**Background**

Builders of laser cutters ship a loading aid with their machines. Their customers have a light workshop crane, but they still load plate with hooks and chains, which is slow and marks the sheet. They need a vacuum suction plate lifter that hangs from the crane's hook and is steered by one person. The maker is a small steel fabricator.

**Goals**

- Lift 800 kg of flat steel sheet, level, in sizes from 1500 x 750 mm to 3000 x 1500 mm.
- Grip oily sheet that waves up to 8 mm above or below its mean plane.
- Hold at least twice the load at the vacuum where the warning starts, as EN 13155 asks.
- If the mains fails, sound a warning and hold a sealed sheet for 5 minutes. Release only after two deliberate actions.
- Let one person reset it for another sheet size with nothing more than a hex key, and change worn seals on site with hand tools.
- Let the operator steer from beyond the edge of the widest sheet, and take 400 N pressed down where the hands are.

**Constraints**

- Crane: 1 t, with a plain hook that needs a round-ended opening 50 mm wide and 90 mm high. The lifter weighs at most 130 kg.
- Height from sheet to top: at most 850 mm. Floor space: at most 2400 x 1600 mm, without the mains cord.
- Supply: one 230 V, 10 A socket. There is no compressed air at the machines.
- Indoors, 5 to 40 °C, with cutting dust.
- Volume: 300 a year. Works cost: at most 2,000 euros.
- The maker can drill, tap and ream a welded frame but can't mill one. There is tooling money for one simple mould.

## Design

**What the pads and the hook must carry**

1. **Loads.** The sheet weighs 800 x 9.81 = 7,850 N, so the pads must hold 15.7 kN when the warning starts. With a 110 kg lifter the hook carries 910 x 9.81 = 8.9 kN, within the 1 t crane.

2. **Eight pads.** At 70 kPa, four pads would need sealing diameters of 267 mm and leave long spans of thin sheet hanging. Eight need 189 mm. I choose a 205 mm pad that seals on 196 mm: 8 x 0.0302 m² x 70 kPa = 16.9 kN, or 2.15 times the load. That is pressure times area. The soft lip hands part of it back to the sheet, and I estimate 12.9 kN in practice, 1.6 times. A pull-off test must settle the rating.

**Fitting large and small sheets**

3. **One beam, four sliding arms.** A fixed frame wide enough for a 3000 mm sheet can't grip a 1500 mm one. Here the pads span 2123 mm as set for large sheets. With the outer arms pushed in they span 1284 mm. Each arm carries two pads, which slide along it.

4. **Tube sliding in tube.** Linear guides need machined seats, which the maker can't cut on a frame, and they cost too much. Arms hang on the 80 mm beam by lengths of 90 x 90 x 4 tube with 1 mm of play a side. Pad holders ride the 50 mm arms in 60 x 60 x 4 tube in the same way. The sleeves carry the load by shape; star knobs and M6 set screws only hold the position. No axis has a motor.

5. **Beam and arms.** Each arm carries 1,962 N. The worst setting has both arms of one side pushed out, at 933 and 817 mm from the middle, with the portal's foot at 255 mm. That gives 1,962 x (0.678 + 0.562) = 2.43 kN m. The 80 x 80 x 5 tube sees 73 MPa, and about 88 MPa at its drain hole, against a yield of 235 MPa. An arm of 50 x 50 x 4 tube sees 981 N x 0.386 m = 379 N m, or 38 MPa.

**Landing on a wavy sheet**

6. **Sprung stems beside the arms.** The pad's lip gives only 2.5 mm before its support rings land, so each pad needs a stem. The stem's guide stands beside the arm, because below it the guide would add its own length to the height. The price is a 44 mm offset, which makes sleeve and holder lean until their play is used up, 2 to 3 degrees each. A ball joint with 12 degrees of tilt absorbs that.

7. **Spring.** The frame puts 110 to 120 N on each pad. A 3.6 N/mm spring with 65 N of preload then settles 12 to 15 mm into its 25 mm stroke, which on average leaves 10 mm either way.

8. **Load path in the stem.** A nut on top of the guide carries the sheet, so the spring never does. At its thread relief the C45 stem is 8.5 mm thick: 981 N / 56.7 mm² = 17 MPa, besides about 8 kN, or 141 MPa, from tightening the nut. The steel cap holds the 27.8 mm ball from above; the acetal seat below only keeps it in.

**Hanging it level under a low crane**

9. **A portal around the pump box.** With the eye straight on the beam, the box would have to hang to one side and tip the lifter. A 600 mm wide portal leaves room for the box in the middle. The top bar, loaded at its centre, sees 4.46 kN x 0.255 m = 1.14 kN m, or 34 MPa. The 15 mm eye plate has a 58 x 104 mm slot with 35 mm of plate above it. A 6 mm doubler spreads its pull over the tube's wall.

10. **Handle.** The bar stands 860 mm in front of the beam's centre, 110 mm beyond the edge of a centred 1500 mm sheet. Half of 400 N on each 20 x 40 x 2 rail gives 200 x 0.742 = 148 N m at the lug's end, or 73 MPa.

**Keeping the grip when the mains fails**

11. **The beam is the reservoir.** A separate tank costs money and space. Two welded bulkheads close off 70 x 70 x 1890 mm of the beam, about 9 litres. The non-return valve sits in the beam's own port, so a split pump hose doesn't vent the pads.

12. **Release by hand.** A slide valve at the handle vents the pads only after its latch is pressed. No electrical fault can open it.

13. **Pump and warnings.** An oil-free diaphragm pump of 200 W runs between 75 and 80 kPa. It must be a type that restarts against full vacuum, because nothing vents its hose. One switch lights a green lamp above 70 kPa and sounds a buzzer from 10 to 70 kPa. A battery keeps the buzzer alive without mains. The green lamp's line runs through a fault contact in the supply, which opens when the battery is flat or missing. A hold switch stops the button from turning off pump or warnings while a sheet is gripped.

14. **Heat.** A fan moving about 28 m³/h holds the box near 200 W / (1.2 x 1005 x 0.0078) = 21 K above the shop. It must still move that much through the dust mats on the side vents.

15. **Hoses.** A 10 mm hose runs along the right rail to the slide valve. From there the line runs on to a tee, where it branches into 8 mm hoses for the pads. No pad has a shut-off valve: all eight fit on every sheet, and one left shut would take an eighth of the grip while the green lamp stayed lit. The inner arms' hoses hang in loops long enough for the whole travel. A bowl filter behind the beam catches dust.

**Making 300 a year**

- Frame, arms and handle: S235 tube, sawn and drilled, with laser-cut plates and turned bosses and guides; welded and powder coated. Boss threads and guide bores are finished after welding.
- Box: 1.5 mm DC01, laser cut and bent, so it needs no tools of its own.
- Stems, nuts and caps: turned C45, zinc plated. Ball seats: turned acetal. Springs: coiled steel wire, zinc plated. Hubs: turned 6061, then drilled and tapped.
- Pads: nitrile rubber, for the oil, pressed round a steel disc. This takes the one mould.
- Bought: pump, fan, filter, vent mats, valves, switches, fittings, hoses, electrics, bushes, knobs, grips and tube plugs.

**Assembly and service**

1. Weld and tap the bosses, clean the bore and weld in the bulkheads. Add portal, eye, cradles and lugs. Leak test and coat.
2. Build each pad: fitting into hub, hub to disc, then seat, stem, cap, spring, holder and nut.
3. Screw filter, non-return valve and pump switch into the beam. Slide on arms and holders, then fit stops and plugs.
4. Wire the box on the bench, set it in its cradles and fill the side gaps with packers. Screw the mats and their frames over the side vents.
5. Bolt on the handle; fit slide valve, hoses and ties. Fill the box floor's grommets with silicone from below.
6. Set the switches, test the pump's restart, proof load and test retention.

A worn pad comes off with four M6 screws, reached from below.

**Check against the brief**

- 800 kg: the steelwork calculated above carries it; the pad rating awaits the pull-off test. Hanging level: to be tested; the sheet must be centred under the eye, and nothing balances the handle's weight, so a counterweight has to be worked out.
- Twice the load at the warning: **missed** on my estimate of 1.6; only pressure times area gives 2.15. At 1.6 the rating would fall to about 650 kg. Under stiff plate the inner pads also take more than their share. So the pads must seal on at least 196 x √(15.7 / 12.9) = 216 mm, plus an allowance for that share, still to be worked out; the mould grows with them.
- Sheets 1500 x 750 to 3000 x 1500: met for pad positions with the 205 mm pads. The right inner pads' centres come no nearer the middle than 374 mm, and 374 + 1.5 x 205 = 682 mm, against 750 mm on a centred 1500 mm sheet. Pads of 250 mm would reach 749 mm and leave 1 mm for centring, so the larger pads must stay below that. Whether they can depends on the allowance above; sag of thin large sheets to be tested.
- Waves of 8 mm: to be tested. The springs leave 10 mm on average, but the handle's weight takes some of it at the front pads, which that counterweight must give back. Grip on oily sheet: to be tested.
- Warning without mains: met, while the battery is charged: 5 minutes at 0.4 A take 0.03 of its 1.3 Ah. A flat one would leave the buzzer silent when the mains fails, so the supply's fault contact then puts out the green lamp, and no sheet is lifted without that lamp.
- Holding for 5 minutes: to be tested. The pads have no non-return valves of their own, so one torn lip or pad hose drains all eight. A valve that shut off the failed pad would hide it from the vacuum switch, and the green lamp would light on too few pads. So the manual has lips and hoses examined before work, and the sheet carried low with nobody under it. Whether the buyer needs two circuits, each with its own switch, is still to be asked. From 75 to 70 kPa the reservoir alone allows 9.3 x 5 / 101 = 0.46 litre of leaked air.
- Two actions to release: met, latch in by 2 mm, then sleeve out by 10 mm.
- Resetting with a hex key: met, 3 mm for the set screws; some hose ties are shifted by hand. Seal change with hand tools: met, four M6 screws.
- Steering from beyond the sheet: met, by 110 mm. 400 N at the hands: met, 73 MPa in the rails, or about 180 MPa if all of it presses on one grip, below the yield of 235 MPa.
- Hook opening: met, 58 x 104 mm for 50 x 90.
- Mass: met on estimate, 110 kg of 130.
- Height: met, 753 mm of 850. Floor space: met, about 2160 x 1445 mm of 2400 x 1600 with everything pulled out.
- 230 V, 10 A socket: met, about 7 A at the pump's start.
- 5 to 40 °C: **missed** on paper for the battery. With the pump running continuously the box reaches 40 + 21 = 61 °C, and sealed lead batteries usually take 50 °C. The battery must move out of the box, and pump and electrics be chosen for 61 °C; then to be tested. Dust: filtered out of the vacuum line. The fan would also draw it into an open box, where steel dust can short the 230 V terminals, so mats cover the side vents and silicone fills the floor's grommets round their hoses and wires. Whether this keeps the box clean is to be tested, and the airflow through the mats is to be measured. Dust clogs them in time and the box then runs hotter, so the manual has them cleaned or changed; two M4 screws hold each frame.
- No milling of frames, one mould: met; welded frames are only drilled, tapped and reamed, and only pads are moulded.
- 300 a year: not shown. The mould must give 2,400 pads, about ten a working day; the welding hours are still to be worked out.
- Cost: not costed; parts and hours must be priced against the 2,000 euros before release. Tube slides, the beam as reservoir and a single mould serve it.

**Still to be changed**

The model below still has the smaller pads, the battery inside the box and no counterweight, and these hold up its release.

design.py (build123d, millimetres) builds the pieces and their assembly, and ends with product, the parts list, where each made piece names the folder of its shop programs. Its other words: bodies: what moves as one, the first standing still; joins: how the copies of a body hold; joints: a tree, each at 0 in the pose drawn; stops: copies that meet at the end of a range; springs: their two ends; cables: drawn only; order: each copy with the way it comes from, and how far; show: about six seconds of the product at work; stands: false if it is held, hung or bolted down; mounted: what a wall, door or bench holds; carries: the load of its use; yearly: how many are made in a year; spec: the ratings, loads, sizes and flows of such a product; drives: what moves each axis; tools: tool points with their payload. Part 1 of 3:

FILE: design.py
"""Crane-hung vacuum sheet lifter, 800 kg: eight sprung pads on four sliding arms, with a mains pump unit in the portal."""
import math

from build123d import *


# Threads: major diameter, pitch
M4, M5, M6, M10, M16_FINE, M22_FINE = (4, 0.7), (5, 0.8), (6, 1), (10, 1.5), (16, 1.5), (22, 1.5)
M4_CLEAR, M6_CLEAR, M8_CLEAR, M10_CLEAR = 4.5, 6.6, 9, 11
G14, G18 = (13.157, 1.337), (9.728, 0.907)  # ISO 228 G1/4 and G1/8
CAP_THREAD, STEM_THREAD = (36, 1.5), (10, 1)
EDGE, THREAD_LEAD = 0.5, 1  # chamfers on turned edges and on the start of a thread

# Beam
BEAM, BEAM_L, BEAM_Z, BEAM_R = 80, 1990, 229, 8
BEAM_WALL = 5
BULKHEAD_X, BULKHEAD_PLAY, PLATE_T = 950, 0.6, 5  # two bulkheads make the beam a 9 litre vacuum reservoir
BULKHEAD_R = 5  # clears the inside corners of EN 10219 tube
PORT_X = {"switch": -90, "filter": -45, "pump": 0}  # ports in the beam's back
NIPPLE_HEX, FILTER, FILTER_HEAD, ELBOW_H, CHECK_L = 8, 40, 24, 16.5, 30  # the filter and the non-return valve stand on their ports
BOSS_D, BOSS_H, BOSS_HOLE, BOSS_PLAY = 24, 10, 20, 0.3
BEAM_STOP_X = 965  # M8 end stops in the beam's back, each with a lock nut inside
SLEEVE, SLEEVE_WALL, SLEEVE_R = 90, 4, 6
PLAY = 1  # each side, between a sleeve and its tube

# Portal
PORTAL_W, PORTAL_TOP = 600, 590
FOOT_L = 100
TOP_BAR_L = PORTAL_W - 2 * PLATE_T
UPRIGHT_X = (TOP_BAR_L - BEAM) / 2  # the end plates stand proud of the uprights
UPRIGHT_Z = BEAM_Z + PLAY + SLEEVE / 2
UPRIGHT_L = PORTAL_TOP - BEAM - UPRIGHT_Z
VENT, VENT_Z = 5, 30  # lets the weld gas out of closed tubes
GUSSET_W, GUSSET_H, GUSSET_T = 100, 50, 10
DOUBLER_L, DOUBLER_W, DOUBLER_T = 286, 52, 6  # spreads the pull of the eye over the top bar's wall
EYE_W, EYE_H, EYE_R, EYE_T = 260, 157, 52, 15
HOOK_W, HOOK_H, HOOK_Z = 58, 104, 70  # slot for a 1 to 2 t crane hook

# Arms and holders
ARM, ARM_L, ARM_R = 50, 980, 5
ARM_WALL = 4
ARM_X = (-915, -335, 335, 915)
PAD_SIDE = (-1, 1, 1, 1)  # the side of each arm on which its pads hang
ARM_Y = PLAY  # the knob draws the sleeve back against the beam
ARM_Z = BEAM_Z - PLAY - SLEEVE / 2 - ARM / 2
KNOB_STUD, LOCK_W, LOCK_H, LOCK_T = 20, 40, 60, 10  # star knob behind each sleeve, in a plate that keeps the wall from bulging
ARM_STOP_Y = 466  # M6 end stops under each arm, each with a lock nut inside
HOLDER, HOLDER_Y, SET_SCREW, SET_SCREW_L = 60, 425, M6[0], 16
SET_BOSS_D, SET_BOSS_L, SET_BOSS_HOLE = 12, 7, 12.2  # gives the set screw a full thread in the thin wall
GUIDE_D, GUIDE_EDGE = 30, 0.3
BUSH_BORE, BUSH_D, BUSH_L = 14, 16, 15  # wrapped bushes in an H7 bore
STEM_OFFSET = HOLDER / 2 + GUIDE_D / 2 - PLAY
GUIDE_Z = ARM_Z - PLAY - HOLDER / 2

# Stem, swivel and pad; heights are from the sheet
BALL_D, BALL_Z, BALL_PLAY, TILT = 28, 47, 0.2, 12  # ball joint
END_PLAY = 0.5  # between ball and seat: the cap carries the load and the spring, so the seat only keeps the ball in
NECK_D = 14
COLLAR_D, COLLAR_L, COLLAR_TAPER, STROKE = 18, 6, 5, 25  # a collar inside the spring ends the stroke
JOURNAL_D, STEM_EDGE = BUSH_BORE - 0.04, 0.3
KEY_AF, KEY_DEEP, KEY_PILOT, KEY_PILOT_DEEP = 5, 5, 5.1, 6.5  # a hexagon socket holds the stem while its nut is tightened
STEM_RELIEF, STEM_ROOT_D, RELIEF, CAP_ROOT_D, HUB_RELIEF_D = 2, 8.5, 2.5, 33.8, 36.5  # thread reliefs
NUT_AF, NUT_H, NUT_CROWN = 27, 12, ((13, 0), (17, 2))  # the crown's cone as (radius, drop)
CAP_D, CAP_TOP, CAP_EDGE = 40, 62, 1
CAP_MOUTH, CAP_SPIGOT, SPANNER_HOLE, SPANNER_DEEP = 19.9, 10, 4, 3
SEAT_D, SEAT_H, SEAT_HOLE, SEAT_EDGE = BALL_D - BALL_PLAY, 10, 10, 0.4
SPRING_D, SPRING_WIRE, SPRING_COILS = 26, 2.5, 8.5
RECESS_D, RECESS = SPRING_D + 0.6, 2  # cap and guide each take an end of the spring in a recess
SPRING_Z = CAP_TOP - RECESS
SPRING_L = GUIDE_Z + RECESS - SPRING_Z
SPRING_FREE = SPRING_L + 18  # 3.6 N/mm, 65 to 155 N: with the hook slack the frame's 111 N a pad settles the stems at half stroke
HUB_D, HUB_Z, HUB_TOP = 72, 17, 41
POCKET_Z, PORT_Z, PORT_THREAD_L, PORT_DEEP, PORT_CORE, DUCT_D, DUCT_R = 30, 30, 9, 12, 8.8, 6, 24
BOLT_CIRCLE, BOLT_DEEP, BOLT_DRILL_DEEP, O_RING, O_CORD, GROOVE_W, GROOVE_DEEP = 49, 12, 15, 61, 2.5, 3.3, 1.9
DISC_D, DISC_T, KEY_HOLE, KEY_CIRCLE, KEYS = 136, 6, 8, 109, 6  # backing disc
PAD_D, STEP_D, STEP_TOP, WAIST_D, WAIST_Z, LIP_ROOT, LIP_T = 205, 149, 19, 144, 11.5, 9.5, 1.5
STEP_ROUND = 3
SKIN_Z, RING_Z, RING_W, RINGS, RING_SLOT = 8, 2.5, 5, (44.5, 54.5, 64.5), 6  # support rings under the pad
LIP_UNDER, LIP_LAND, LIP_GROOVES, LIP_GROOVE_W, LIP_GROOVE_DEEP = 5, 4.5, 24, 3, 1  # grooves keep the vacuum under the lip when it lies flat

# Handle; its lengths run forward from the beam's front
RAIL_W, RAIL_H, RAIL_WALL, RAIL_R, RAIL_L = 20, 40, 2, 4, 865
RAIL_X, RAIL_Z, RAIL_RISE = 160, 227, 4
CROSS_Y, BAR_Y, BAR_D, BAR_WALL, BAR_L, BAR_HOLE = 615, 822, 22, 2, 604, 22.2
CROSS_L = 2 * RAIL_X - RAIL_W
LUG_T, LUG_H, LUG_L, RAIL_GAP = 15, 35, 80, 6  # a lug inside each rail, which stands off from the lug's weld
LUG_NOSE, LUG_BEVEL = 4, 2  # the nose leads into the rail, and the bevels clear its round inside corners
RAIL_BOLT_Y, RAIL_BOLT_Z = 18, 9
VALVE_BOSS_L = 24
GRIP_L, GRIP_D, GRIP_RING, GRIP_RING_D = 130, 30, 9, 33

# Pump box; its heights are from its underside
BOX_W, BOX_D, BOX_H, SHEET = 330, 300, 170, 1.5
BEND_R = SHEET
CLINCH_M4, CLINCH_M6, STUD_M4, SERRATED_T = 5.4, 8.7, 4, 0.7
CRADLE, CRADLE_T, CRADLE_L, CRADLE_SCREW_Y, CRADLE_SCREW_Z = 45, 5, 220, 70, 24
CRADLE_SLOT = (13, 7)  # takes up the error of welding
PACKER_T, PACKER_L, PACKER_Z = 6, 180, 8  # the box goes in with this much play a side, clear of the cradles' bends; a packer then fills it
BOX_Z = BEAM_Z + BEAM / 2 + CRADLE_T
FLANGE, FLANGE_END, LID_SCREW_X, LID_SCREW_Y = 22, 2, 154, (-135, 0, 135)  # socket heads: an L-key reaches the middle pair under the portal
BOW, BOW_H, BOW_D = 120, 22, 8
PANEL_HOLE, PANEL_Z, PANEL_PITCH, PANEL_X0 = 22.3, 67, 60, -43  # IEC 60947 22 mm holes
GREEN_X, BUZZER_X, BUTTON_X, RED_X = PANEL_X = [PANEL_X0 + k * PANEL_PITCH for k in range(4)]
BREAKER_AT, BREAKER_CUT = (-103, 76), (40, 48)
BREAKER_DEEP, BRACKET_W, BRACKET_H, BRACKET_FOOT, BRACKET_T, BRACKET_PITCH = 57, 60, 95, 30, 3, 44  # a bracket carries the breaker's rail
BRACKET_SCREW_Y = -20
SWITCH_AT, SWITCH_CUT = (BUTTON_X, 126), 31
GLAND_AT, GLAND_HOLE = (-90, 76), 16.3
OUTLET_AT, OUTLET_HOLE = (-53, 133), 13.5  # G1/4 fitting
SLOTS, SLOT_L, SLOT_W, SLOT_PITCH, SLOT_AT = 10, 66, 3, 9, (38, 88)
MAT, MAT_T, MAT_SCREW, MAT_WINDOW, MAT_BAR = 92, 3, 40, (66, 39), 6  # dust mats over the side vents, just above the cradles and packers
FEET = [(x, y) for x in (-143, 143) for y in (-134, 134)]
GROMMET_HOLE = 16
GROMMETS = {"switch": (-80, 128), "filter": (PORT_X["filter"], BEAM / 2 + BOSS_H + NIPPLE_HEX + FILTER + ELBOW_H), "pump": (PORT_X["pump"], 136), "pads": (100, -62)}
FAN, FAN_T, FAN_PITCH, FAN_AT = 80, 25, 71.5, (75, 80)  # it blows out through the back
GRILLE, GRILLE_L, GRILLE_W, GRILLE_PITCH = 10, 60, 4, 6.5
PUMP_AT, PUMP_FEET, MOUNT_H = (60, 55), (110, 100), 20
MOUNTS = [(PUMP_AT[0] + i * PUMP_FEET[0] / 2, PUMP_AT[1] + j * PUMP_FEET[1] / 2) for i in (-1, 1) for j in (-1, 1)]
DIN_X, DIN_Y, DIN_L, DIN_SCREW, DIN_H = -110, 27, 180, 82, 7.5  # IEC 60715 TS 35 rail
HOLD_SWITCH_Y, FUSE_Y, TERMINALS_Y, PUMP_RELAY_Y, MAINS_RELAY_Y, SUPPLY_Y = -53, -38.5, -12, 25, 50, 87
BRACKET_AT = (BREAKER_AT[0], BREAKER_DEEP + DIN_H - BOX_D / 2)
BRACKET_SCREWS = [(BRACKET_AT[0] + s * BRACKET_PITCH / 2, BRACKET_AT[1] + BRACKET_SCREW_Y) for s in (-1, 1)]
BATTERY, BATTERY_AT = (97, 52, 43), (0, -60)  # it lies on its side
STRAP_W, STRAP_FOOT, STRAP_TAB, STRAP_SCREW, STRAP_PLAY = 25, 20, 12, 62, 1
EARTH_AT, LID_EARTH_AT = (-13, -118), (-110, -60)
CLIP_AT, CLIP_REACH, CLIP_W, CLIP_T = (85, -108), 11, 12, 0.8  # a P-clip takes the pull of the cord
FLOOR_NUTS = [(DIN_X, DIN_Y + s * DIN_SCREW) for s in (-1, 1)] + [(BATTERY_AT[0] + s * STRAP_SCREW, BATTERY_AT[1]) for s in (-1, 1)] + [CLIP_AT]

# Hoses and their ties
MAIN_HOSE, PAD_HOSE, SENSE_HOSE, CORD, COIL, TIE_W, TIE_T, LOOP = 10, 8, 6, 8, 22, 4.8, 1.3, 2
BEAM_TIE_X, ARM_TIE_Y, RAIL_TIE_Y, BAR_TIE_X = (-607, 645), -130, (178, 411, 630), 70
BEAM_HOSE_DROP = 30  # the hose is tied low on the beam's back
TEE_REACH, VALVE_STROKE, LATCH_STROKE = 23, 10, 2
PLUG_HEAD, PLUG_DEEP, PLUG_GRIP = 5, 17, 0.08  # the tube plugs' ribs are drawn as they lie, folded back in the tube

UP, DOWN = (Align.CENTER, Align.CENTER, Align.MIN), (Align.CENTER, Align.CENTER, Align.MAX)
TO_RIGHT, TO_LEFT, TO_FRONT, TO_BACK, OVER = Rot(0, 90, 0), Rot(0, -90, 0), Rot(90, 0, 0), Rot(-90, 0, 0), Rot(180, 0, 0)  # where a piece's +z points


def tube_section(plane, width, height, wall, radius):
    with BuildSketch(plane) as section:
        RectangleRounded(width, height, radius)
        RectangleRounded(width - 2 * wall, height - 2 * wall, radius - wall, mode=Mode.SUBTRACT)
    return section.sketch


def half_section(*points, rounds=()):
    """Half the section of a round piece, as (radius, height) points; rounds are (point, fillet radius)."""
    with BuildSketch(Plane.XZ) as section:
        Polygon(*points, align=None)
        for point, radius in rounds:
            fillet(section.vertices().sort_by_distance((*point, 0))[0], radius)
    return section.sketch


def bent_section(plane, *points, thickness=SHEET):
    """The section of sheet bent on a radius of one thickness, from the corners of its middle line."""
    with BuildSketch(plane) as section:
        with BuildLine():
            FilletPolyline(*points, radius=1.5 * thickness)
        trace(line_width=thickness)
    return section.sketch


def hexagon(across_flats, z=0):
    with BuildSketch(Plane.XY.offset(z)) as section:
        RegularPolygon(across_flats / 2, 6, major_radius=False)
    return section.sketch


# ---------------------------------------------------------------- welded frame
def make_beam():
    with BuildPart() as beam:
        extrude(tube_section(Plane.YZ, BEAM, BEAM, BEAM_WALL, BEAM_R), amount=BEAM_L / 2, both=True)
        with BuildSketch(Plane.XZ):
            with Locations(*[(x, 0) for x in PORT_X.values()]):
                Circle(BOSS_HOLE / 2)
            with GridLocations(2 * BEAM_STOP_X, 0, 2, 1):
                Circle(M8_CLEAR / 2)
        extrude(amount=-BEAM, mode=Mode.SUBTRACT)
        Cylinder(BOSS_HOLE / 2, BEAM, align=DOWN, mode=Mode.SUBTRACT)  # drain
    return beam.part


def make_bulkhead():
    side = BEAM - 2 * BEAM_WALL - BULKHEAD_PLAY
    with BuildPart() as plate:
        with BuildSketch():
            RectangleRounded(side, side, BULKHEAD_R)
        extrude(amount=PLATE_T)
    return plate.part


def make_port_boss():
    spigot = (BOSS_HOLE - BOSS_PLAY) / 2
    with BuildPart() as boss:
        Cylinder(BOSS_D / 2, BOSS_H, align=UP)
        Cylinder(spigot, BEAM_WALL, align=DOWN)
        chamfer(boss.edges().group_by(Axis.Z)[0] + boss.edges().group_by(Axis.Z)[-1], EDGE)
        Hole(G14[0] / 2)
    return boss.part


def make_portal_foot():
    with BuildPart() as foot:
        extrude(tube_section(Plane.YZ, SLEEVE, SLEEVE, SLEEVE_WALL, SLEEVE_R), amount=FOOT_L / 2, both=True)
    return foot.part


def make_upright():
    with BuildPart() as upright:
        extrude(tube_section(Plane.XY, BEAM, BEAM, BEAM_WALL, BEAM_R), amount=UPRIGHT_L)
        with Locations(Pos(0, 0, VENT_Z) * TO_BACK):
            Cylinder(VENT / 2, BEAM, align=UP, mode=Mode.SUBTRACT)
    return upright.part


def make_top_bar():
    with BuildPart() as bar:
        extrude(tube_section(Plane.YZ, BEAM, BEAM, BEAM_WALL, BEAM_R), amount=TOP_BAR_L / 2, both=True)
        with GridLocations(2 * UPRIGHT_X, 0, 2, 1):
            Cylinder(VENT / 2, BEAM, align=DOWN, mode=Mode.SUBTRACT)
    return bar.part


def make_end_plate():
    with BuildPart() as plate:
        with BuildSketch():
            RectangleRounded(BEAM, BEAM, BEAM_R)
        extrude(amount=PLATE_T)
    return plate.part


def make_gusset():
    with BuildPart() as gusset:
        with BuildSketch():
            Polygon((0, 0), (0, -GUSSET_H), (GUSSET_W, 0), align=None)
        extrude(amount=GUSSET_T / 2, both=True)
    return gusset.part


def make_eye_doubler():
    with BuildPart() as doubler:
        with BuildSketch():
            RectangleRounded(DOUBLER_L, DOUBLER_W, DOUBLER_T)
        extrude(amount=DOUBLER_T)
    return doubler.part


def make_eye_plate():
    centre = EYE_H - EYE_R
    flank = math.atan2(centre, EYE_W / 2) + math.asin(EYE_R / math.hypot(centre, EYE_W / 2))
    x, y = EYE_R * math.sin(flank), centre + EYE_R * math.cos(flank)  # where the flank meets the crown
    with BuildPart() as eye:
        with BuildSketch():
            with BuildLine():
                Polyline((-x, y), (-EYE_W / 2, 0), (EYE_W / 2, 0), (x, y))
                ThreePointArc((x, y), (0, EYE_H), (-x, y))
            make_face()
            with Locations((0, HOOK_Z)):
                SlotOverall(HOOK_H, HOOK_W, rotation=90, mode=Mode.SUBTRACT)
        extrude(amount=EYE_T / 2, both=True)
    return eye.part


def make_cradle():
    middle = CRADLE_T / 2
    with BuildPart() as cradle:
        extrude(bent_section(Plane.XZ, (middle, CRADLE), (middle, middle), (CRADLE, middle), thickness=CRADLE_T), amount=CRADLE_L / 2, both=True)
        with BuildSketch(Plane.YZ):
            with Locations(*[(s * CRADLE_SCREW_Y, CRADLE_T + CRADLE_SCREW_Z) for s in (-1, 1)]):
                SlotOverall(*CRADLE_SLOT)
        extrude(amount=CRADLE_T, mode=Mode.SUBTRACT)
    return cradle.part


def make_cradle_packer():
    with BuildPart() as packer:
        with BuildSketch():
            with Locations((0, PACKER_Z)):
                RectangleRounded(PACKER_L, CRADLE - CRADLE_T - PACKER_Z, 3, align=(Align.CENTER, Align.MIN))
            with GridLocations(2 * CRADLE_SCREW_Y, 0, 2, 1):  # open below, to drop over the screws
                SlotCenterToCenter(2 * CRADLE_SCREW_Z, CRADLE_SLOT[1], rotation=90, mode=Mode.SUBTRACT)
        extrude(amount=PACKER_T)
    return packer.part


LUG_LEAN = LUG_H / 2 * math.tan(math.radians(RAIL_RISE))
LUG_OUTLINE = [(-LUG_LEAN, -LUG_H / 2), (LUG_L - LUG_NOSE, -LUG_H / 2), (LUG_L, LUG_NOSE - LUG_H / 2), (LUG_L, LUG_H / 2 - LUG_NOSE), (LUG_L - LUG_NOSE, LUG_H / 2), (LUG_LEAN, LUG_H / 2)]


def make_handle_lug():
    with BuildPart() as lug:
        with BuildSketch():
            Polygon(*LUG_OUTLINE, align=None)
        extrude(amount=LUG_T / 2, both=True)
        chamfer([edge for edge in lug.edges().filter_by(Plane.XY) if edge.center().X > LUG_LEAN], LUG_BEVEL)
        with Locations((RAIL_BOLT_Y, -RAIL_BOLT_Z, 0), (RAIL_BOLT_Y, RAIL_BOLT_Z, 0)):
            Hole(M6_CLEAR / 2)
    return lug.part


# ---------------------------------------------------------------- handle
def make_rail():
    with BuildPart() as rail:
        extrude(tube_section(Plane.XZ.offset(-RAIL_H), RAIL_W, RAIL_H, RAIL_WALL, RAIL_R), amount=RAIL_L + RAIL_H)
        split(bisect_by=Plane.XZ.offset(RAIL_GAP).rotated((RAIL_RISE, 0, 0)))  # mitred parallel to the beam's face
        with BuildSketch(Plane.YZ):
            with Locations((-RAIL_BOLT_Y, -RAIL_BOLT_Z), (-RAIL_BOLT_Y, RAIL_BOLT_Z)):
                Circle(M6_CLEAR / 2)
            with Locations((-BAR_Y, 0)):
                Circle(BAR_HOLE / 2)
        extrude(amount=RAIL_W, both=True, mode=Mode.SUBTRACT)
    return rail.part


def make_cross_member():
    with BuildPart() as member:
        extrude(tube_section(Plane.YZ, RAIL_W, RAIL_H, RAIL_WALL, RAIL_R), amount=CROSS_L / 2, both=True)
        with Locations(TO_FRONT):
            Hole(BAR_HOLE / 2)
        with Locations((CROSS_L / 2 - VENT_Z, 0, 0)):
            Cylinder(VENT / 2, RAIL_H, align=DOWN, mode=Mode.SUBTRACT)
    return member.part


def make_valve_boss():
    with BuildPart() as boss:
        Cylinder(BAR_D / 2, VALVE_BOSS_L)
        chamfer(boss.edges().filter_by(GeomType.CIRCLE), EDGE)
        Hole(G14[0] / 2)
    return boss.part


def make_handle_bar():
    with BuildPart() as bar:
        with BuildSketch(Plane.YZ):
            Circle(BAR_D / 2)  # takes 22 mm bicycle grips
            Circle(BAR_D / 2 - BAR_WALL, mode=Mode.SUBTRACT)
        extrude(amount=BAR_L / 2, both=True)
    return bar.part


# ---------------------------------------------------------------- arms and holders
def make_arm():
    with BuildPart() as arm:
        extrude(tube_section(Plane.XZ, ARM, ARM, ARM_WALL, ARM_R), amount=ARM_L / 2, both=True)
        with GridLocations(0, 2 * ARM_STOP_Y, 1, 2):
            Cylinder(M6_CLEAR / 2, ARM, align=DOWN, mode=Mode.SUBTRACT)
    return arm.part


def make_arm_sleeve():
    with BuildPart() as sleeve:
        extrude(tube_section(Plane.YZ, SLEEVE, SLEEVE, SLEEVE_WALL, SLEEVE_R), amount=ARM / 2, both=True)
        with Locations(TO_BACK):
            Cylinder(M10_CLEAR / 2, SLEEVE, align=UP, mode=Mode.SUBTRACT)
    return sleeve.part


def make_lock_plate():
    with BuildPart() as plate:
        with BuildSketch():
            RectangleRounded(LOCK_W, LOCK_H, SLEEVE_R)
        extrude(amount=LOCK_T)
        Hole(M10[0] / 2)
    return plate.part


def make_holder_sleeve():
    with BuildPart() as sleeve:
        extrude(tube_section(Plane.XZ, HOLDER, HOLDER, SLEEVE_WALL, SLEEVE_R), amount=HOLDER / 2, both=True)
        with Locations(TO_LEFT):
            Cylinder(SET_BOSS_HOLE / 2, HOLDER, align=UP, mode=Mode.SUBTRACT)
    return sleeve.part


def make_screw_boss():
    with BuildPart() as boss:
        Cylinder(SET_BOSS_D / 2, SET_BOSS_L, align=UP)
        chamfer(boss.edges().group_by(Axis.Z)[-1], EDGE)
        Hole(SET_SCREW / 2)
    return boss.part


def make_guide():
    with BuildPart() as guide:
        Cylinder(GUIDE_D / 2, HOLDER, align=UP)
        Hole(BUSH_D / 2)
        Cylinder(RECESS_D / 2, RECESS, align=UP, mode=Mode.SUBTRACT)
        chamfer([edge for edge in guide.edges().filter_by(GeomType.CIRCLE) if abs(2 * edge.radius - RECESS_D) > EDGE], GUIDE_EDGE)
    return guide.part


# ---------------------------------------------------------------- stem, swivel and pad
BALL_R, SOCKET_R = (BALL_D - BALL_PLAY) / 2, BALL_D / 2
STEM_SHOULDER, STEM_SEAT = GUIDE_Z + RECESS - STROKE - BALL_Z, GUIDE_Z + HOLDER - BALL_Z  # from the ball's centre
NECK_TOP, SEAT_Z = STEM_SHOULDER - COLLAR_L - COLLAR_TAPER, BALL_Z - END_PLAY


def make_stem():
    journal, thread, top = JOURNAL_D / 2, STEM_THREAD[0] / 2, STEM_SEAT + NUT_H
    with BuildPart() as stem:
        revolve(half_section((0, 0), (NECK_D / 2, 0), (NECK_D / 2, NECK_TOP), (COLLAR_D / 2, NECK_TOP + COLLAR_TAPER), (COLLAR_D / 2, STEM_SHOULDER), (journal, STEM_SHOULDER),
                             (journal, STEM_SEAT - STEM_EDGE), (journal - STEM_EDGE, STEM_SEAT), (STEM_ROOT_D / 2, STEM_SEAT), (STEM_ROOT_D / 2, STEM_SEAT + STEM_RELIEF),
                             (thread, STEM_SEAT + STEM_RELIEF), (thread, top - THREAD_LEAD), (thread - THREAD_LEAD, top), (0, top)), axis=Axis.Z)
        Sphere(BALL_R)
        with Locations((0, 0, top)):
            Hole(KEY_PILOT / 2, KEY_PILOT_DEEP)
        extrude(hexagon(KEY_AF, top), amount=-KEY_DEEP, mode=Mode.SUBTRACT)
    return stem.part


def make_stem_nut():
    with BuildPart() as nut:
        extrude(hexagon(NUT_AF), amount=NUT_H)
        revolve(half_section(*[(radius, NUT_H - drop) for radius, drop in NUT_CROWN], (NUT_CROWN[1][0], NUT_H)), axis=Axis.Z, mode=Mode.SUBTRACT)
        Hole(STEM_THREAD[0] / 2)
        with Locations(Pos(0, 0, NUT_H / 2) * TO_BACK):
            Cylinder(M5[0] / 2, NUT_AF, align=UP, mode=Mode.SUBTRACT)
    return nut.part


def make_spring():
    with BuildPart() as spring:
        with BuildSketch():
            Circle(SPRING_D / 2)
            Circle(SPRING_D / 2 - SPRING_WIRE, mode=Mode.SUBTRACT)
        extrude(amount=SPRING_L)
    return spring.part


def make_ball_cap():
    shoulder, top, thread = HUB_TOP - BALL_Z, CAP_TOP - BALL_Z, CAP_THREAD[0] / 2
    end = shoulder - CAP_SPIGOT
    with BuildPart() as cap:
        revolve(half_section((SOCKET_R + EDGE, end), (thread - THREAD_LEAD, end), (thread, end + THREAD_LEAD), (thread, shoulder - RELIEF), (CAP_ROOT_D / 2, shoulder - RELIEF), (CAP_ROOT_D / 2, shoulder),
                             (CAP_D / 2, shoulder), (CAP_D / 2, top - CAP_EDGE), (CAP_D / 2 - CAP_EDGE, top), (CAP_MOUTH / 2, top), (CAP_MOUTH / 2, 0), (SOCKET_R, 0), (SOCKET_R, end + EDGE)), axis=Axis.Z)
        Sphere(SOCKET_R, arc_size1=0, align=UP, mode=Mode.SUBTRACT)
        with Locations((0, 0, top)):
            Hole(RECESS_D / 2, RECESS)
        with Locations(Pos(0, CAP_D / 2, 0) * TO_BACK, Pos(0, -CAP_D / 2, 0) * TO_FRONT):
            Cylinder(SPANNER_HOLE / 2, SPANNER_DEEP, align=DOWN, mode=Mode.SUBTRACT)  # for a pin spanner
    return cap.part


def make_ball_seat():
    with BuildPart() as seat:
        with Locations((0, 0, POCKET_Z - SEAT_Z)):
            Cylinder(SEAT_D / 2, SEAT_H, align=UP)
        chamfer(seat.edges().group_by(Axis.Z)[-1], SEAT_EDGE)
        Sphere(SOCKET_R, mode=Mode.SUBTRACT)
        Hole(SEAT_HOLE / 2)  # holds grease
    return seat.part


HUB_H, POCKET_DEEP = HUB_TOP - HUB_Z, HUB_TOP - POCKET_Z
HUB_BOLTS = PolarLocations(BOLT_CIRCLE / 2, 4, start_angle=45).local_locations


def make_hub():
    with BuildPart() as hub:
        Cylinder(HUB_D / 2, HUB_H, align=UP)
        chamfer(hub.edges().filter_by(GeomType.CIRCLE), EDGE)
        with Locations((0, 0, HUB_H)):
            Hole(CAP_THREAD[0] / 2, POCKET_DEEP)
        with Locations((0, 0, HUB_H - POCKET_DEEP)):
            Cylinder(HUB_RELIEF_D / 2, RELIEF, align=UP, mode=Mode.SUBTRACT)
        with BuildSketch():  # O-ring groove
            Circle(O_RING / 2 + GROOVE_W)
            Circle(O_RING / 2, mode=Mode.SUBTRACT)
        extrude(amount=GROOVE_DEEP, mode=Mode.SUBTRACT)
        with Locations(*HUB_BOLTS):
            Cylinder(M6[0] / 2, BOLT_DEEP, align=UP, mode=Mode.SUBTRACT)
            Cylinder((M6[0] - M6[1]) / 2, BOLT_DRILL_DEEP, align=UP, mode=Mode.SUBTRACT)
        with Locations((DUCT_R, 0, 0)):
            Cylinder(DUCT_D / 2, PORT_Z - HUB_Z, align=UP, mode=Mode.SUBTRACT)
        with Locations(Pos(HUB_D / 2, 0, PORT_Z - HUB_Z) * TO_RIGHT):  # G1/8 port
            Cylinder(G18[0] / 2, PORT_THREAD_L, align=DOWN, mode=Mode.SUBTRACT)
            Cylinder(PORT_CORE / 2, PORT_DEEP, align=DOWN, mode=Mode.SUBTRACT)
    return hub.part


def make_backing_disc():
    with BuildPart() as disc:
        with BuildSketch(Plane.XY.offset(HUB_Z - DISC_T)):
            Circle(DISC_D / 2)
            with Locations(*HUB_BOLTS):
                Circle(M6_CLEAR / 2, mode=Mode.SUBTRACT)
            with PolarLocations(DUCT_R, len(HUB_BOLTS)):  # one meets the hub's duct, whichever way round the pad is screwed on
                Circle(KEY_HOLE / 2, mode=Mode.SUBTRACT)
            with PolarLocations(KEY_CIRCLE / 2, KEYS):  # the rubber keys through these
                Circle(KEY_HOLE / 2, mode=Mode.SUBTRACT)
        extrude(amount=DISC_T)
    return disc.part


PAD_EYE, STEP_R, WAIST_R, LIP_R = HUB_D / 2 + 0.5, STEP_D / 2, WAIST_D / 2, PAD_D / 2
PAD_TOP = [(PAD_EYE, HUB_Z), (PAD_EYE, STEP_TOP), (STEP_R, STEP_TOP), (STEP_R, WAIST_Z + 2.5), (WAIST_R, WAIST_Z), (STEP_R, LIP_ROOT), (LIP_R, LIP_T)]
PAD_ROUNDS = [((STEP_R, STEP_TOP), STEP_ROUND)]
SEAL_R, LIP_ROOT_R = LIP_R - LIP_LAND, WAIST_R + 1
PAD_UNDERSIDE = [(LIP_R, 0), (SEAL_R, 0), (LIP_ROOT_R, LIP_UNDER), (WAIST_R - 2, SKIN_Z), (PAD_EYE, SKIN_Z)]


def make_pad():
    under, root = HUB_Z - DISC_T, LIP_UNDER + LIP_GROOVE_DEEP
    groove = half_section((WAIST_R - 2, 0), (SEAL_R - 1, 0), (SEAL_R - 1, LIP_GROOVE_DEEP), (LIP_ROOT_R, root), (WAIST_R - 2, root))
    with BuildPart() as pad:
        revolve(half_section(*PAD_TOP, *PAD_UNDERSIDE, (PAD_EYE, under), (DISC_D / 2, under), (DISC_D / 2, HUB_Z), rounds=PAD_ROUNDS), axis=Axis.Z)
        grooves = [place * groove.face() for place in PolarLocations(0, LIP_GROOVES, start_angle=180 / LIP_GROOVES).local_locations]
        extrude(grooves, amount=LIP_GROOVE_W / 2, both=True, mode=Mode.SUBTRACT)
        with BuildSketch(Plane.XY.offset(RING_Z)):
            for radius in reversed(RINGS):
                Circle(radius + RING_W / 2)
                Circle(radius - RING_W / 2, mode=Mode.SUBTRACT)
            with PolarLocations(RINGS[1], KEYS, start_angle=30):  # slots lead the vacuum out to the lip
                Rectangle(RINGS[1], RING_SLOT, mode=Mode.SUBTRACT)
        extrude(amount=SKIN_Z - RING_Z)
        with BuildSketch(Plane.XY.offset(under)):
            with PolarLocations(KEY_CIRCLE / 2, KEYS):
                Circle(KEY_HOLE / 2)
        extrude(amount=DISC_T)
    return pad.part


# ---------------------------------------------------------------- box
TRAY_W, OUTER_R = BOX_W - 2 * SHEET, BEND_R + SHEET


def floor_holes():
    with BuildSketch() as holes:
        for places, size in ((FEET + FLOOR_NUTS, CLINCH_M4), (MOUNTS, M6_CLEAR), (BRACKET_SCREWS, M4_CLEAR), (GROMMETS.values(), GROMMET_HOLE), ([EARTH_AT], STUD_M4)):
            with Locations(*places):
                Circle(size / 2)
    return holes.sketch


def panel_holes():
    with BuildSketch(Plane.XZ.offset(BOX_D / 2)) as holes:
        with Locations(*[(x, PANEL_Z) for x in PANEL_X]):
            Circle(PANEL_HOLE / 2)
        with Locations(BREAKER_AT):
            Rectangle(*BREAKER_CUT)
        with Locations(SWITCH_AT):
            Rectangle(SWITCH_CUT, SWITCH_CUT)
    return holes.sketch


def fan_holes():
    with BuildSketch(Plane.XZ.offset(-BOX_D / 2)) as holes:
        with Locations(FAN_AT), GridLocations(0, GRILLE_PITCH, 1, GRILLE):
            SlotOverall(GRILLE_L, GRILLE_W)
        with Locations(FAN_AT), GridLocations(FAN_PITCH, FAN_PITCH, 2, 2):
            Circle(M4_CLEAR / 2)
    return holes.sketch


def make_box_tray():
    wall, floor = (BOX_D - SHEET) / 2, SHEET / 2
    with BuildPart() as tray:
        extrude(bent_section(Plane.YZ.offset(-TRAY_W / 2), (-wall, BOX_H), (-wall, floor), (wall, floor), (wall, BOX_H)), amount=TRAY_W, dir=(1, 0, 0))
        extrude(floor_holes(), amount=SHEET, mode=Mode.SUBTRACT)
        extrude(panel_holes(), amount=-SHEET, mode=Mode.SUBTRACT)
        extrude(fan_holes(), amount=SHEET, mode=Mode.SUBTRACT)
    return tray.part


RIGHT_PORTS = [(GLAND_AT, GLAND_HOLE), (OUTLET_AT, OUTLET_HOLE)]


def side_wall(ports):
    """The flat of a side wall below its bend, in (y, z)."""
    with BuildSketch() as wall:
        Rectangle(BOX_D, BOX_H - OUTER_R - SHEET, align=(Align.CENTER, Align.MIN))
        fillet(wall.vertices().group_by(Axis.Y)[0], OUTER_R)
        with Locations(SLOT_AT), GridLocations(0, SLOT_PITCH, 1, SLOTS):
            SlotOverall(SLOT_L, SLOT_W, mode=Mode.SUBTRACT)
        with Locations(SLOT_AT), GridLocations(2 * MAT_SCREW, 0, 2, 1):
            Circle(CLINCH_M4 / 2, mode=Mode.SUBTRACT)
        with Locations((-CRADLE_SCREW_Y, CRADLE_SCREW_Z), (CRADLE_SCREW_Y, CRADLE_SCREW_Z)):
            Circle(CLINCH_M6 / 2, mode=Mode.SUBTRACT)
        for place, size in ports:
            with Locations(place):
                Circle(size / 2, mode=Mode.SUBTRACT)
    return wall.sketch


def box_side(ports):
    """A side wall with its outer face on x = 0 and its flange toward -x."""
    with BuildPart() as side:
        extrude(bent_section(Plane.XZ.offset(BOX_D / 2 - FLANGE_END), (-SHEET / 2, BOX_H - FLANGE), (-SHEET / 2, BOX_H - SHEET / 2), (-FLANGE, BOX_H - SHEET / 2)), amount=BOX_D - 2 * FLANGE_END, dir=(0, 1, 0))
        extrude(Plane.YZ * side_wall(ports), amount=-SHEET)
        with Locations(*[(LID_SCREW_X - BOX_W / 2, y, BOX_H) for y in LID_SCREW_Y]):
            Hole(CLINCH_M4 / 2, SHEET)
    return side.part


def make_right_side():
    return box_side(RIGHT_PORTS)


def make_left_side():
    return box_side([])  # the same vents


def make_mat_frame():
    with BuildPart() as frame:
        with BuildSketch():
            RectangleRounded(MAT, MAT, 3)
            with GridLocations(0, MAT_WINDOW[1] + MAT_BAR, 1, 2):
                Rectangle(*MAT_WINDOW, mode=Mode.SUBTRACT)
            with GridLocations(2 * MAT_SCREW, 0, 2, 1):
                Circle(M4_CLEAR / 2, mode=Mode.SUBTRACT)
        extrude(amount=SHEET)
    return frame.part


LID_SCREWS = [(s * LID_SCREW_X, y) for s in (-1, 1) for y in LID_SCREW_Y]


def make_lid():
    with BuildPart() as lid:
        with BuildSketch():
            RectangleRounded(BOX_W, BOX_D, 2)
            with Locations(*LID_SCREWS, (-BOW / 2, 0), (BOW / 2, 0)):
                Circle(M4_CLEAR / 2, mode=Mode.SUBTRACT)
            with Locations(LID_EARTH_AT):
                Circle(STUD_M4 / 2, mode=Mode.SUBTRACT)
        extrude(amount=SHEET)
    return lid.part


STRAP_LEG_X, STRAP_TAB_Y = [(size + STRAP_PLAY + SHEET) / 2 for size in BATTERY[:2]]


def make_battery_strap():
    leg, tab, foot, top = STRAP_LEG_X, STRAP_TAB_Y, SHEET / 2, BATTERY[2] + SHEET / 2
    with BuildPart() as strap:
        extrude(bent_section(Plane.XZ, (-leg - STRAP_FOOT, foot), (-leg, foot), (-leg, top), (leg, top), (leg, foot), (leg + STRAP_FOOT, foot)), amount=STRAP_W / 2, both=True)
        extrude(bent_section(Plane.YZ, (-tab, top - STRAP_TAB), (-tab, top), (tab, top), (tab, top - STRAP_TAB)), amount=STRAP_W / 2, both=True)
        with GridLocations(2 * STRAP_SCREW, 0, 2, 1):
            Hole(M4_CLEAR / 2)
    return strap.part


BRACKET_RAIL_Z = BREAKER_AT[1] - SHEET


def make_breaker_bracket():
    middle = BRACKET_T / 2
    with BuildPart() as bracket:
        extrude(bent_section(Plane.YZ, (-BRACKET_FOOT, middle), (middle, middle), (middle, BRACKET_H), thickness=BRACKET_T), amount=BRACKET_W / 2, both=True)
        with Locations(Pos(0, BRACKET_SCREW_Y, BRACKET_T), Pos(0, 0, BRACKET_RAIL_Z) * TO_FRONT), GridLocations(BRACKET_PITCH, 0, 2, 1):
            Hole(M4[0] / 2, BRACKET_T)
    return bracket.part


# ---------------------------------------------------------------- bought: fasteners
def cap_screw(d, length, head, key):
    with BuildPart() as screw:
        revolve(half_section((0, -length), (0.4 * d, -length), (d / 2, 0.1 * d - length), (d / 2, 0), (head / 2, 0), (head / 2, 0.9 * d), (head / 2 - 0.1 * d, d), (0, d)), axis=Axis.Z)
        extrude(hexagon(key, d), amount=-0.55 * d, mode=Mode.SUBTRACT)
    return screw.part


def button_screw(length):
    with BuildPart() as screw:  # M6
        revolve(half_section((0, -length), (2.4, -length), (3, 0.6 - length), (3, 0), (5.25, 0), (5.25, 0.5), (4.6, 1.6), (3.6, 2.7), (2.4, 3.3), (0, 3.3)), axis=Axis.Z)
        extrude(hexagon(4, 3.3), amount=-2, mode=Mode.SUBTRACT)
    return screw.part


def socket_set_screw(d, length, key):
    with BuildPart() as screw:
        Cylinder(d / 2, length, align=DOWN)
        chamfer(screw.edges().group_by(Axis.Z)[0], 0.6)
        extrude(hexagon(key), amount=-1.5 * key, mode=Mode.SUBTRACT)
    return screw.part


# A brass-tipped set screw locks each stem nut at any angle, so that any nut fits any stem
NUT_SCREW_D = 5  # thread, major diameter
NUT_SCREW_L = 8  # length with the tip
NUT_SCREW_PITCH = 0.8  # thread pitch, coarse
NUT_SCREW_KEY = 2.5  # hexagon socket, across flats
NUT_SCREW_SOCKET = 3  # socket depth
NUT_SCREW_TIP = 2.4  # tip diameter
NUT_SCREW_OUT = 1.2  # how far the tip stands out
NUT_SCREW_IN = 1.1  # how deep the tip sits in the screw


def make_nut_screw_screw():
    up = (Align.CENTER, Align.CENTER, Align.MIN)
    with BuildPart() as screw:
        with Locations((0, 0, NUT_SCREW_OUT)):
            Cylinder(NUT_SCREW_D / 2, NUT_SCREW_L - NUT_SCREW_OUT, align=up)
        chamfer(screw.edges().filter_by(GeomType.CIRCLE), 0.6 * NUT_SCREW_PITCH)
        with Locations((0, 0, NUT_SCREW_OUT)):
            Cylinder(NUT_SCREW_TIP / 2, NUT_SCREW_IN, align=up, mode=Mode.SUBTRACT)
        with BuildSketch(Plane.XY.offset(NUT_SCREW_L)):
            RegularPolygon(NUT_SCREW_KEY / 2, 6, major_radius=False)
        extrude(amount=-NUT_SCREW_SOCKET, mode=Mode.SUBTRACT)
    return screw.part


def make_nut_screw_tip():
    with BuildPart() as tip:
        Cylinder(NUT_SCREW_TIP / 2, NUT_SCREW_OUT + NUT_SCREW_IN, align=(Align.CENTER, Align.CENTER, Align.MIN))
        chamfer(tip.edges().sort_by(Axis.Z)[0], 0.08 * NUT_SCREW_TIP)
    return tip.part


def hex_nut(d, across_flats, height, collar=0):
    with BuildPart() as nut:
        extrude(hexagon(across_flats), amount=height)
        if collar:
            Cylinder(0.47 * across_flats, height + collar, align=UP)
        Hole(d / 2)
    return nut.part


def ring(bore, outside, height):
    with BuildPart() as washer:
        Cylinder(outside / 2, height, align=UP)
        Hole(bore / 2)
    return washer.part


def clinch_nut(d, shank, body, height):
    with BuildPart() as nut:
        Cylinder(body / 2, height, align=UP)
        Cylinder(shank / 2, 0.9, align=DOWN)
        Hole(d / 2)
    return nut.part


def make_earth_stud():
    with BuildPart() as stud:
        Cylinder(STUD_M4 / 2, 12, align=UP)
        chamfer(stud.edges().group_by(Axis.Z)[-1], 0.45)
    return stud.part


def make_o_ring():
    with BuildPart() as seal:
        Torus((O_RING + O_CORD) / 2, O_CORD / 2)
    return seal.part


def make_knob():
    with BuildPart() as knob:  # DIN 6336, 50
        with BuildSketch(Plane.XY.offset(17)) as star:
            Circle(25)
            with PolarLocations(28, 7):
                Circle(7.5, mode=Mode.SUBTRACT)
            fillet(star.vertices(), 3)
        extrude(amount=17)
        chamfer(knob.faces().sort_by(Axis.Z)[-1].edges(), 1.5)
        Cylinder(9, 17, align=UP)
        Cylinder(5.5, 19, align=UP, mode=Mode.SUBTRACT)
    return knob.part


def make_knob_stud():
    with BuildPart() as stud:
        Cylinder(5.5, 19, align=UP)
        Cylinder(5, KNOB_STUD, align=DOWN)
        chamfer(stud.edges().group_by(Axis.Z)[0], 0.9)
    return stud.part


def tube_plug(width, height, wall, radius):
    with BuildPart() as plug:
        with BuildSketch():
            RectangleRounded(width, height, radius)
        extrude(amount=PLUG_HEAD)
        fillet(plug.faces().sort_by(Axis.Z)[-1].edges(), 1.5)
        Box(width - 2 * wall - 2.4, height - 2 * wall - 2.4, PLUG_DEEP, align=DOWN)
        for k in range(3):  # ribs
            with BuildSketch(Plane.XY.offset(-5 * (k + 1))) as rib:
                Rectangle(width - 2 * wall + PLUG_GRIP, height - 2 * wall + PLUG_GRIP)
                chamfer(rib.vertices(), max(1, 0.7 * (radius - wall)))
            extrude(amount=1)
        Box(width - 2 * wall - 5.6, height - 2 * wall - 5.6, PLUG_DEEP, align=DOWN, mode=Mode.SUBTRACT)
    return plug.part


def tie_runs(width, height, radius, hose, grow, shift=0):
    """The straights of a loop round a tube and the hose that lies on its +y face, shift from the middle."""
    x, y = width / 2 - radius, height / 2 - radius
    rounds = [(Vector(*at), r + grow) for at, r in (((shift, (height + hose) / 2), hose / 2), ((-x, y), radius), ((-x, -y), radius), ((x, -y), radius), ((x, y), radius))]
    rounds = [c for k, c in enumerate(rounds) if c[0] != rounds[k - 1][0]]
    runs = []
    for (a, ra), (b, rb) in zip(rounds, rounds[1:] + rounds[:1]):
        out = (b - a).normalized().rotate(Axis.Z, -math.degrees(math.acos((ra - rb) / (b - a).length)))
        runs.append((a + out * ra, b + out * rb))
    return runs


def cable_tie(width, height, radius):
    with BuildPart() as tie:
        with BuildSketch():
            for grow, mode in ((TIE_T, Mode.ADD), (0, Mode.SUBTRACT)):
                runs = tie_runs(width, height, radius, MAIN_HOSE, grow)
                with BuildLine():
                    for (start, end), (following, _) in zip(runs, runs[1:] + runs[:1]):
                        Line(start, end)
                        TangentArc(end, following, tangent=end - start)
                make_face(mode=mode)
        extrude(amount=TIE_W / 2, both=True)
        with Locations((0, height / 2 + MAIN_HOSE + 3, 0)):
            Box(6, 5, 7.9)  # head
    return tie.part


# ---------------------------------------------------------------- bought: vacuum parts
FITTINGS = {PAD_HOSE: (G18, 6, 14, 13.8, 21, 6), MAIN_HOSE: (G14, 7, 17, 16.8, 24, 7.5)}  # thread, its length, flats, body, height, bore
FITTING_FLOOR, TEE_SOCKET, ELBOW_REACH, ELBOW_FLOOR, WALL_FITTING_HEX = 3, 15, 27, 6, 10


def push_in_fitting(tube):
    thread, length, flats, body, height, bore = FITTINGS[tube]
    with BuildPart() as fitting:
        revolve(half_section((bore / 2, -length), (thread[0] / 2 - 0.7, -length), (thread[0] / 2, 0.7 - length), (thread[0] / 2, 0), (body / 2, 0), (body / 2, height - 3), (tube / 2 + 1, height - 2.5),
                             (tube / 2 + 1, height - 1.5), (tube / 2 + 2, height - 1.5), (tube / 2 + 2, height), (tube / 2 + 0.1, height), (tube / 2 + 0.1, FITTING_FLOOR), (bore / 2, FITTING_FLOOR)), axis=Axis.Z)
        with BuildSketch():
            RegularPolygon(flats / 2, 6, major_radius=False)
            Circle(body / 2 - 0.5, mode=Mode.SUBTRACT)
        extrude(amount=5)
    return fitting.part


def make_wall_fitting():
    _, length, flats, body, height, bore = FITTINGS[MAIN_HOSE]
    with BuildPart() as fitting:
        extrude(hexagon(flats + 2), amount=WALL_FITTING_HEX)
        Cylinder(body / 2, WALL_FITTING_HEX + height, align=UP)
        Cylinder(G14[0] / 2, length + 1, align=UP, mode=Mode.SUBTRACT)
        with Locations((0, 0, WALL_FITTING_HEX + height)):
            Hole(MAIN_HOSE / 2 + 0.1, height - FITTING_FLOOR)
            Hole(bore / 2)
    return fitting.part


def make_filter_elbow():
    """The hose leaves along +x."""
    _, length, flats, body, _, bore = FITTINGS[MAIN_HOSE]
    with BuildPart() as elbow:
        Cylinder(G14[0] / 2, length, align=DOWN)
        chamfer(elbow.edges().group_by(Axis.Z)[0], 0.7)
        extrude(hexagon(flats), amount=5.5)
        Cylinder(body / 2 - 1, ELBOW_H, align=UP)
        with Locations(Pos(ELBOW_REACH, 0, ELBOW_H) * TO_RIGHT):
            Cylinder(body / 2, ELBOW_REACH + body / 2, align=DOWN)
            Hole(MAIN_HOSE / 2 + 0.1, ELBOW_REACH - ELBOW_FLOOR)
            Hole(bore / 2, ELBOW_REACH + bore / 2 + 0.5)
        with Locations((0, 0, ELBOW_H)):
            Hole(bore / 2 - 0.2, ELBOW_H + length)
    return elbow.part


def make_filter_nipple():
    _, length, flats, _, _, bore = FITTINGS[MAIN_HOSE]
    with BuildPart() as nipple:
        with Locations((0, 0, NIPPLE_HEX / 2)):
            Cylinder(G14[0] / 2, NIPPLE_HEX + 2 * length)
        chamfer(nipple.edges().filter_by(GeomType.CIRCLE), 0.7)
        extrude(hexagon(flats), amount=NIPPLE_HEX)
        Hole(bore / 2)
    return nipple.part


def push_in_tee(through, branch):
    """The run lies along x, the branch along +y."""
    legs, block = ((TO_RIGHT, through), (TO_LEFT, through), (TO_BACK, branch)), max(through, branch) + 5
    with BuildPart() as tee:
        Box(block, block, block)
        chamfer(tee.edges(), 1.5)
        for way, tube in legs:
            with Locations(way):
                Cylinder(tube / 2 + 1.5, TEE_REACH, align=UP)
            with Locations(way * Pos(0, 0, TEE_REACH - 3)):
                Cylinder(tube / 2 + 3, 9, align=DOWN)
        for way, tube in legs:
            with Locations(way * Pos(0, 0, TEE_REACH)):
                Cylinder(tube / 2 + 0.1, TEE_SOCKET, align=DOWN, mode=Mode.SUBTRACT)
        with Locations(TO_RIGHT):
            Hole(through / 2 - 1)
        with Locations(TO_BACK):
            Cylinder(min(through, branch) / 2 - 1.2, TEE_REACH, align=UP, mode=Mode.SUBTRACT)
    return tee.part


SLIDE_L, SLIDE_BARREL, SLIDE_HEX, SLIDE_SLEEVE = 60, 18, 5, 32
SLIDE_ROWS, SLIDE_HOLE, SLIDE_LAND, SLIDE_RECESS = (12.5, 22), 4, 5, 14  # the land is wider than a hole, so the reservoir is never open to the air
LATCH_D, LATCH_L, LATCH_FLOOR = 6, 4, 4.4
LATCH_Z = SLIDE_HEX + SLIDE_SLEEVE + 0.3 + LATCH_D / 2  # just ahead of the pushed sleeve, and beyond the track of its seals


def make_slide_valve():
    """Pads at the male end, reservoir at the female end. Pushed, the sleeve joins both rows of holes; pulled, it bares the pads' row."""
    with BuildPart() as body:
        Cylinder(G14[0] / 2, 9, align=DOWN)
        chamfer(body.edges().group_by(Axis.Z)[0], 0.8)
        extrude(hexagon(22), amount=SLIDE_HEX)
        Cylinder(SLIDE_BARREL / 2, SLIDE_L, align=UP)
        extrude(hexagon(22, SLIDE_HEX + SLIDE_SLEEVE + VALVE_STROKE), amount=SLIDE_L - SLIDE_HEX - SLIDE_SLEEVE - VALVE_STROKE)
        with Locations((0, 0, SLIDE_L)):
            Hole(G14[0] / 2, 9)
            Hole(3.5, SLIDE_L - SLIDE_ROWS[1] + 3)
        with Locations((0, 0, SLIDE_ROWS[0] + 3)):
            Hole(3.5, 30)
        with Locations(*[Pos(0, 0, z) * way for z in SLIDE_ROWS for way in (TO_RIGHT, TO_FRONT)]):
            Hole(SLIDE_HOLE / 2)
        with Locations(Pos(0, -LATCH_FLOOR, LATCH_Z) * TO_FRONT):
            Cylinder(LATCH_D / 2 + 0.05, 10, align=UP, mode=Mode.SUBTRACT)
    return body.part


def make_slide_sleeve():
    """Ahead of the recess its bore is plain: that skirt rides on the latch and keeps it down until the sleeve is pushed home."""
    bore, end, recess_end = SLIDE_BARREL / 2 + 0.03, SLIDE_SLEEVE, SLIDE_LAND + SLIDE_RECESS
    with BuildPart() as sleeve:
        revolve(half_section((bore, 0), (15, 0), (16, 1), (16, 8), (13, 12), (13, end - 11), (15, end - 7), (15, end - 1), (14, end), (bore, end),
                             (bore, recess_end), (11, recess_end), (11, SLIDE_LAND), (bore, SLIDE_LAND)), axis=Axis.Z)
    return sleeve.part


def make_slide_latch():
    with BuildPart() as latch:  # sprung button under the valve
        Cylinder(LATCH_D / 2, LATCH_L, align=UP)
    return latch.part


def make_check_valve():
    """Air passes from the strainer, which stands in the reservoir, to the female end."""
    with BuildPart() as valve:
        Cylinder(G14[0] / 2, 8, align=DOWN)
        chamfer(valve.edges().group_by(Axis.Z)[0], 0.7)
        extrude(hexagon(19), amount=CHECK_L)
        Cylinder(5.6, 32, align=DOWN)  # the strainer's cage is drawn without its gauze
        with Locations((0, 0, CHECK_L)):
            Hole(G14[0] / 2, 9)
            Hole(4, CHECK_L + 30)
        with Locations(Pos(0, 0, -23) * TO_RIGHT):
            Hole(3.8)
    return valve.part


PUMP_SWITCH_LEADS = [(s * 5, 0, 36) for s in (-1, 1)]


def make_pump_switch():
    with BuildPart() as switch:
        Cylinder(G14[0] / 2, 9, align=DOWN)
        chamfer(switch.edges().group_by(Axis.Z)[0], 0.8)
        extrude(hexagon(24), amount=10)
        Cylinder(11.5, PUMP_SWITCH_LEADS[0][2], align=UP)
        chamfer(switch.edges().group_by(Axis.Z)[-1], 2)
        Hole(2, 9)
        with Locations(*PUMP_SWITCH_LEADS):
            Hole(1.5, 6)
    return switch.part

def make_drain_plug():
    with BuildPart() as plug:
        revolve(half_section((0, -12), (G14[0] / 2 - 0.9, -12), (G14[0] / 2, -11.1), (G14[0] / 2, 0), (9, 0), (9, 2.5), (8.5, 3), (0, 3)), axis=Axis.Z)
        extrude(hexagon(6, 3), amount=-7, mode=Mode.SUBTRACT)
    return plug.part


def make_filter_head():
    with BuildPart() as head:
        Box(FILTER, FILTER, FILTER_HEAD)
        fillet(head.edges().filter_by(Axis.Z), 6)
        for way, x in ((TO_RIGHT, 0), (TO_LEFT, -13)):  # out through the element at +x, in round it at -x
            with Locations(way * Pos(0, 0, FILTER / 2)):
                Hole(G14[0] / 2, 9)
                Hole(3.5, FILTER / 2 - abs(x) + 4)
            with Locations((x, 0, 0)):
                Cylinder(3, FILTER_HEAD, align=DOWN, mode=Mode.SUBTRACT)
    return head.part


def make_filter_bowl():
    with BuildPart() as bowl:
        Cylinder(19, 55, align=DOWN)
        fillet(bowl.edges().group_by(Axis.Z)[0], 10)
        offset(amount=-2, openings=bowl.faces().sort_by(Axis.Z)[-1])
    return bowl.part


def make_filter_element():
    return ring(12, 18, 38)  # a porous cup, drawn as an open tube


PUMP_AXIS, PUMP_HEAD_X, PUMP_R, PUMP_PORT_Z, PUMP_TOP, PUMP_FOOT_T = 47, 35, 42, 116, 132, 3
PUMP_LEADS = [(-33 + 8 * k, -PUMP_R - 12, PUMP_AXIS + 15) for k in range(3)]  # live, neutral, earth
START_CAPACITOR_D, START_CAPACITOR_L = 30, 57  # comes with the pump, and gives it the torque to start against vacuum


def make_pump_motor():
    with BuildPart() as motor:
        with Locations(Pos(0, 0, PUMP_AXIS) * TO_LEFT):
            Cylinder(PUMP_R, 72, align=UP)
            fillet(motor.edges().group_by(Axis.X)[0], 5)
            Cylinder(12, 76, align=UP)
        with Locations(Pos(-72, 0, PUMP_AXIS) * TO_LEFT), PolarLocations(26, 8):
            Cylinder(5, 4, align=DOWN, mode=Mode.SUBTRACT)  # cooling holes
        with Locations((PUMP_LEADS[1][0], -PUMP_R, PUMP_AXIS + 15)):
            terminal_box = Box(34, 24, 22)  # with the run capacitor and the start relay
        with Locations(terminal_box.faces().sort_by(Axis.Z)[-1].center()):
            Cylinder(START_CAPACITOR_D / 2, START_CAPACITOR_L, align=UP)
        with Locations(*[Pos(lead) * TO_FRONT for lead in PUMP_LEADS]):
            Hole(1.5, 5)
    return motor.part


def make_pump_case():
    with BuildPart() as case:
        with BuildSketch():
            with GridLocations(PUMP_FEET[0], 0, 2, 1):
                SlotCenterToCenter(PUMP_FEET[1], 22, rotation=90)
            Rectangle(PUMP_FEET[0], 60)
            with GridLocations(*PUMP_FEET, 2, 2):
                Circle(M6_CLEAR / 2, mode=Mode.SUBTRACT)
        extrude(amount=PUMP_FOOT_T)
        with BuildSketch(Plane.YZ):
            with Locations((0, PUMP_AXIS)):
                RectangleRounded(76, 2 * (PUMP_AXIS - PUMP_FOOT_T), 14)
        extrude(amount=2 * PUMP_HEAD_X)
        with Locations((PUMP_HEAD_X, 0, 2 * PUMP_AXIS - PUMP_FOOT_T)):
            Cylinder(PUMP_R, 12, align=UP)
            with PolarLocations(PUMP_R + 3, 4, start_angle=45):
                Cylinder(7, 12, align=UP)
    return case.part


def make_pump_head():
    base = 2 * PUMP_AXIS - PUMP_FOOT_T + 12
    with BuildPart() as head:
        with BuildSketch(Plane.XY.offset(base)):
            Circle(PUMP_R)
            with PolarLocations(PUMP_R + 3, 4, start_angle=45):
                Circle(7)
        extrude(amount=PUMP_TOP - base - 3)
        with Locations((0, 0, PUMP_TOP)), PolarLocations(PUMP_R + 3, 4, start_angle=45):
            Cylinder(4.5, 3, align=DOWN)  # head screws
            Box(9, 1.2, 1.5, align=DOWN, mode=Mode.SUBTRACT)
        with Locations((0, 0, PUMP_TOP - 3)), PolarLocations(24, 6):
            Cylinder(9, 3, align=DOWN, mode=Mode.SUBTRACT)
        with Locations(Pos(0, PUMP_R - 3, PUMP_PORT_Z) * TO_BACK):
            Cylinder(7, 24, align=UP)  # exhaust silencer
        with Locations(Pos(-PUMP_R, 0, PUMP_PORT_Z) * TO_LEFT):
            Hole(G14[0] / 2, 10)
    return head.part


def make_mount_plate():
    with BuildPart() as plate:
        revolve(half_section((3, 0), (9.7, 0), (9.7, 2), (4.5, 2), (4.5, 5), (7, 5), (7, 7), (0, 7), (0, 6), (3, 6)), axis=Axis.Z)  # its collar is keyed into the rubber
    return plate.part


def make_mount_rubber():
    with BuildPart() as rubber:
        with Locations((0, 0, MOUNT_H / 2)):
            Cylinder(10, MOUNT_H - 4)
        with Locations(Pos(), Pos(0, 0, MOUNT_H) * OVER):
            Cylinder(4.5, 7, align=UP, mode=Mode.SUBTRACT)
            with Locations((0, 0, 6)):
                Cylinder(7, 2, mode=Mode.SUBTRACT)
    return rubber.part


def make_grommet():
    shank = GROMMET_HOLE / 2 - 0.1
    with BuildPart() as grommet:
        revolve(half_section((6.5, -8), (shank - 0.3, -8), (shank + 0.5, -SHEET), (shank, -SHEET), (shank, 0), (9.5, 0), (9.5, 1.5), (7, 1.5), (6.5, 1)), axis=Axis.Z)
        with Locations((0, 0, -0.5)), PolarLocations(0, 2, angular_range=180):
            Box(20, 1.5, 8, align=DOWN, mode=Mode.SUBTRACT)  # four sprung fingers
    return grommet.part


def make_vent_mat():
    with BuildPart() as mat:
        with BuildSketch():
            Rectangle(MAT, MAT)
            with GridLocations(2 * MAT_SCREW, 0, 2, 1):
                Circle(M4_CLEAR / 2, mode=Mode.SUBTRACT)
        extrude(amount=MAT_T)
    return mat.part


# ---------------------------------------------------------------- bought: panel and electrics
LEGEND_T, LAMP_DEEP, BUTTON_DEEP, LENS_THREAD = 1, 42, 52, (18, 1)
LAMP_LEADS = [(s * 6, 0, -LAMP_DEEP + 5) for s in (-1, 1)]
BUTTON_LEADS = [(-10, s * 14, -BUTTON_DEEP) for s in (-1, 1)]
BREAKER_LEADS = [(x, y, -30) for y in (-40, 40) for x in (-9, 9)]  # live and neutral in, live and neutral out
SWITCH_LEADS = [(-7.5 + 5 * k, 9, -30) for k in range(4)]  # lamp output, buzzer output, plus, minus
SUPPLY_LEADS = [(-36, y, 100) for y in (-10, 0, 10)] + [(36, y, 100) for y in (-12, -4, 4, 12)] + [(41, y, 100) for y in (-8, 0)]  # live, neutral, earth; plus, minus, battery plus, battery minus; both ends of the battery-fault contact
RELAY_LEADS = [(-30, -6, 25), (-30, 6, 25)] + [(x, y, 25) for y in (-6, 6) for x in (16, 24, 32)]  # both ends of the coil; common, make and break of each pole
HOLD_SWITCH_LEADS, HOLD_SWITCH_PORT = [(-24, 0, 45), (-14, 0, 45)], (18, 0, 53)
FAN_LEADS = [(-FAN / 2, y, 2) for y in (-24, -28)]  # plus, minus
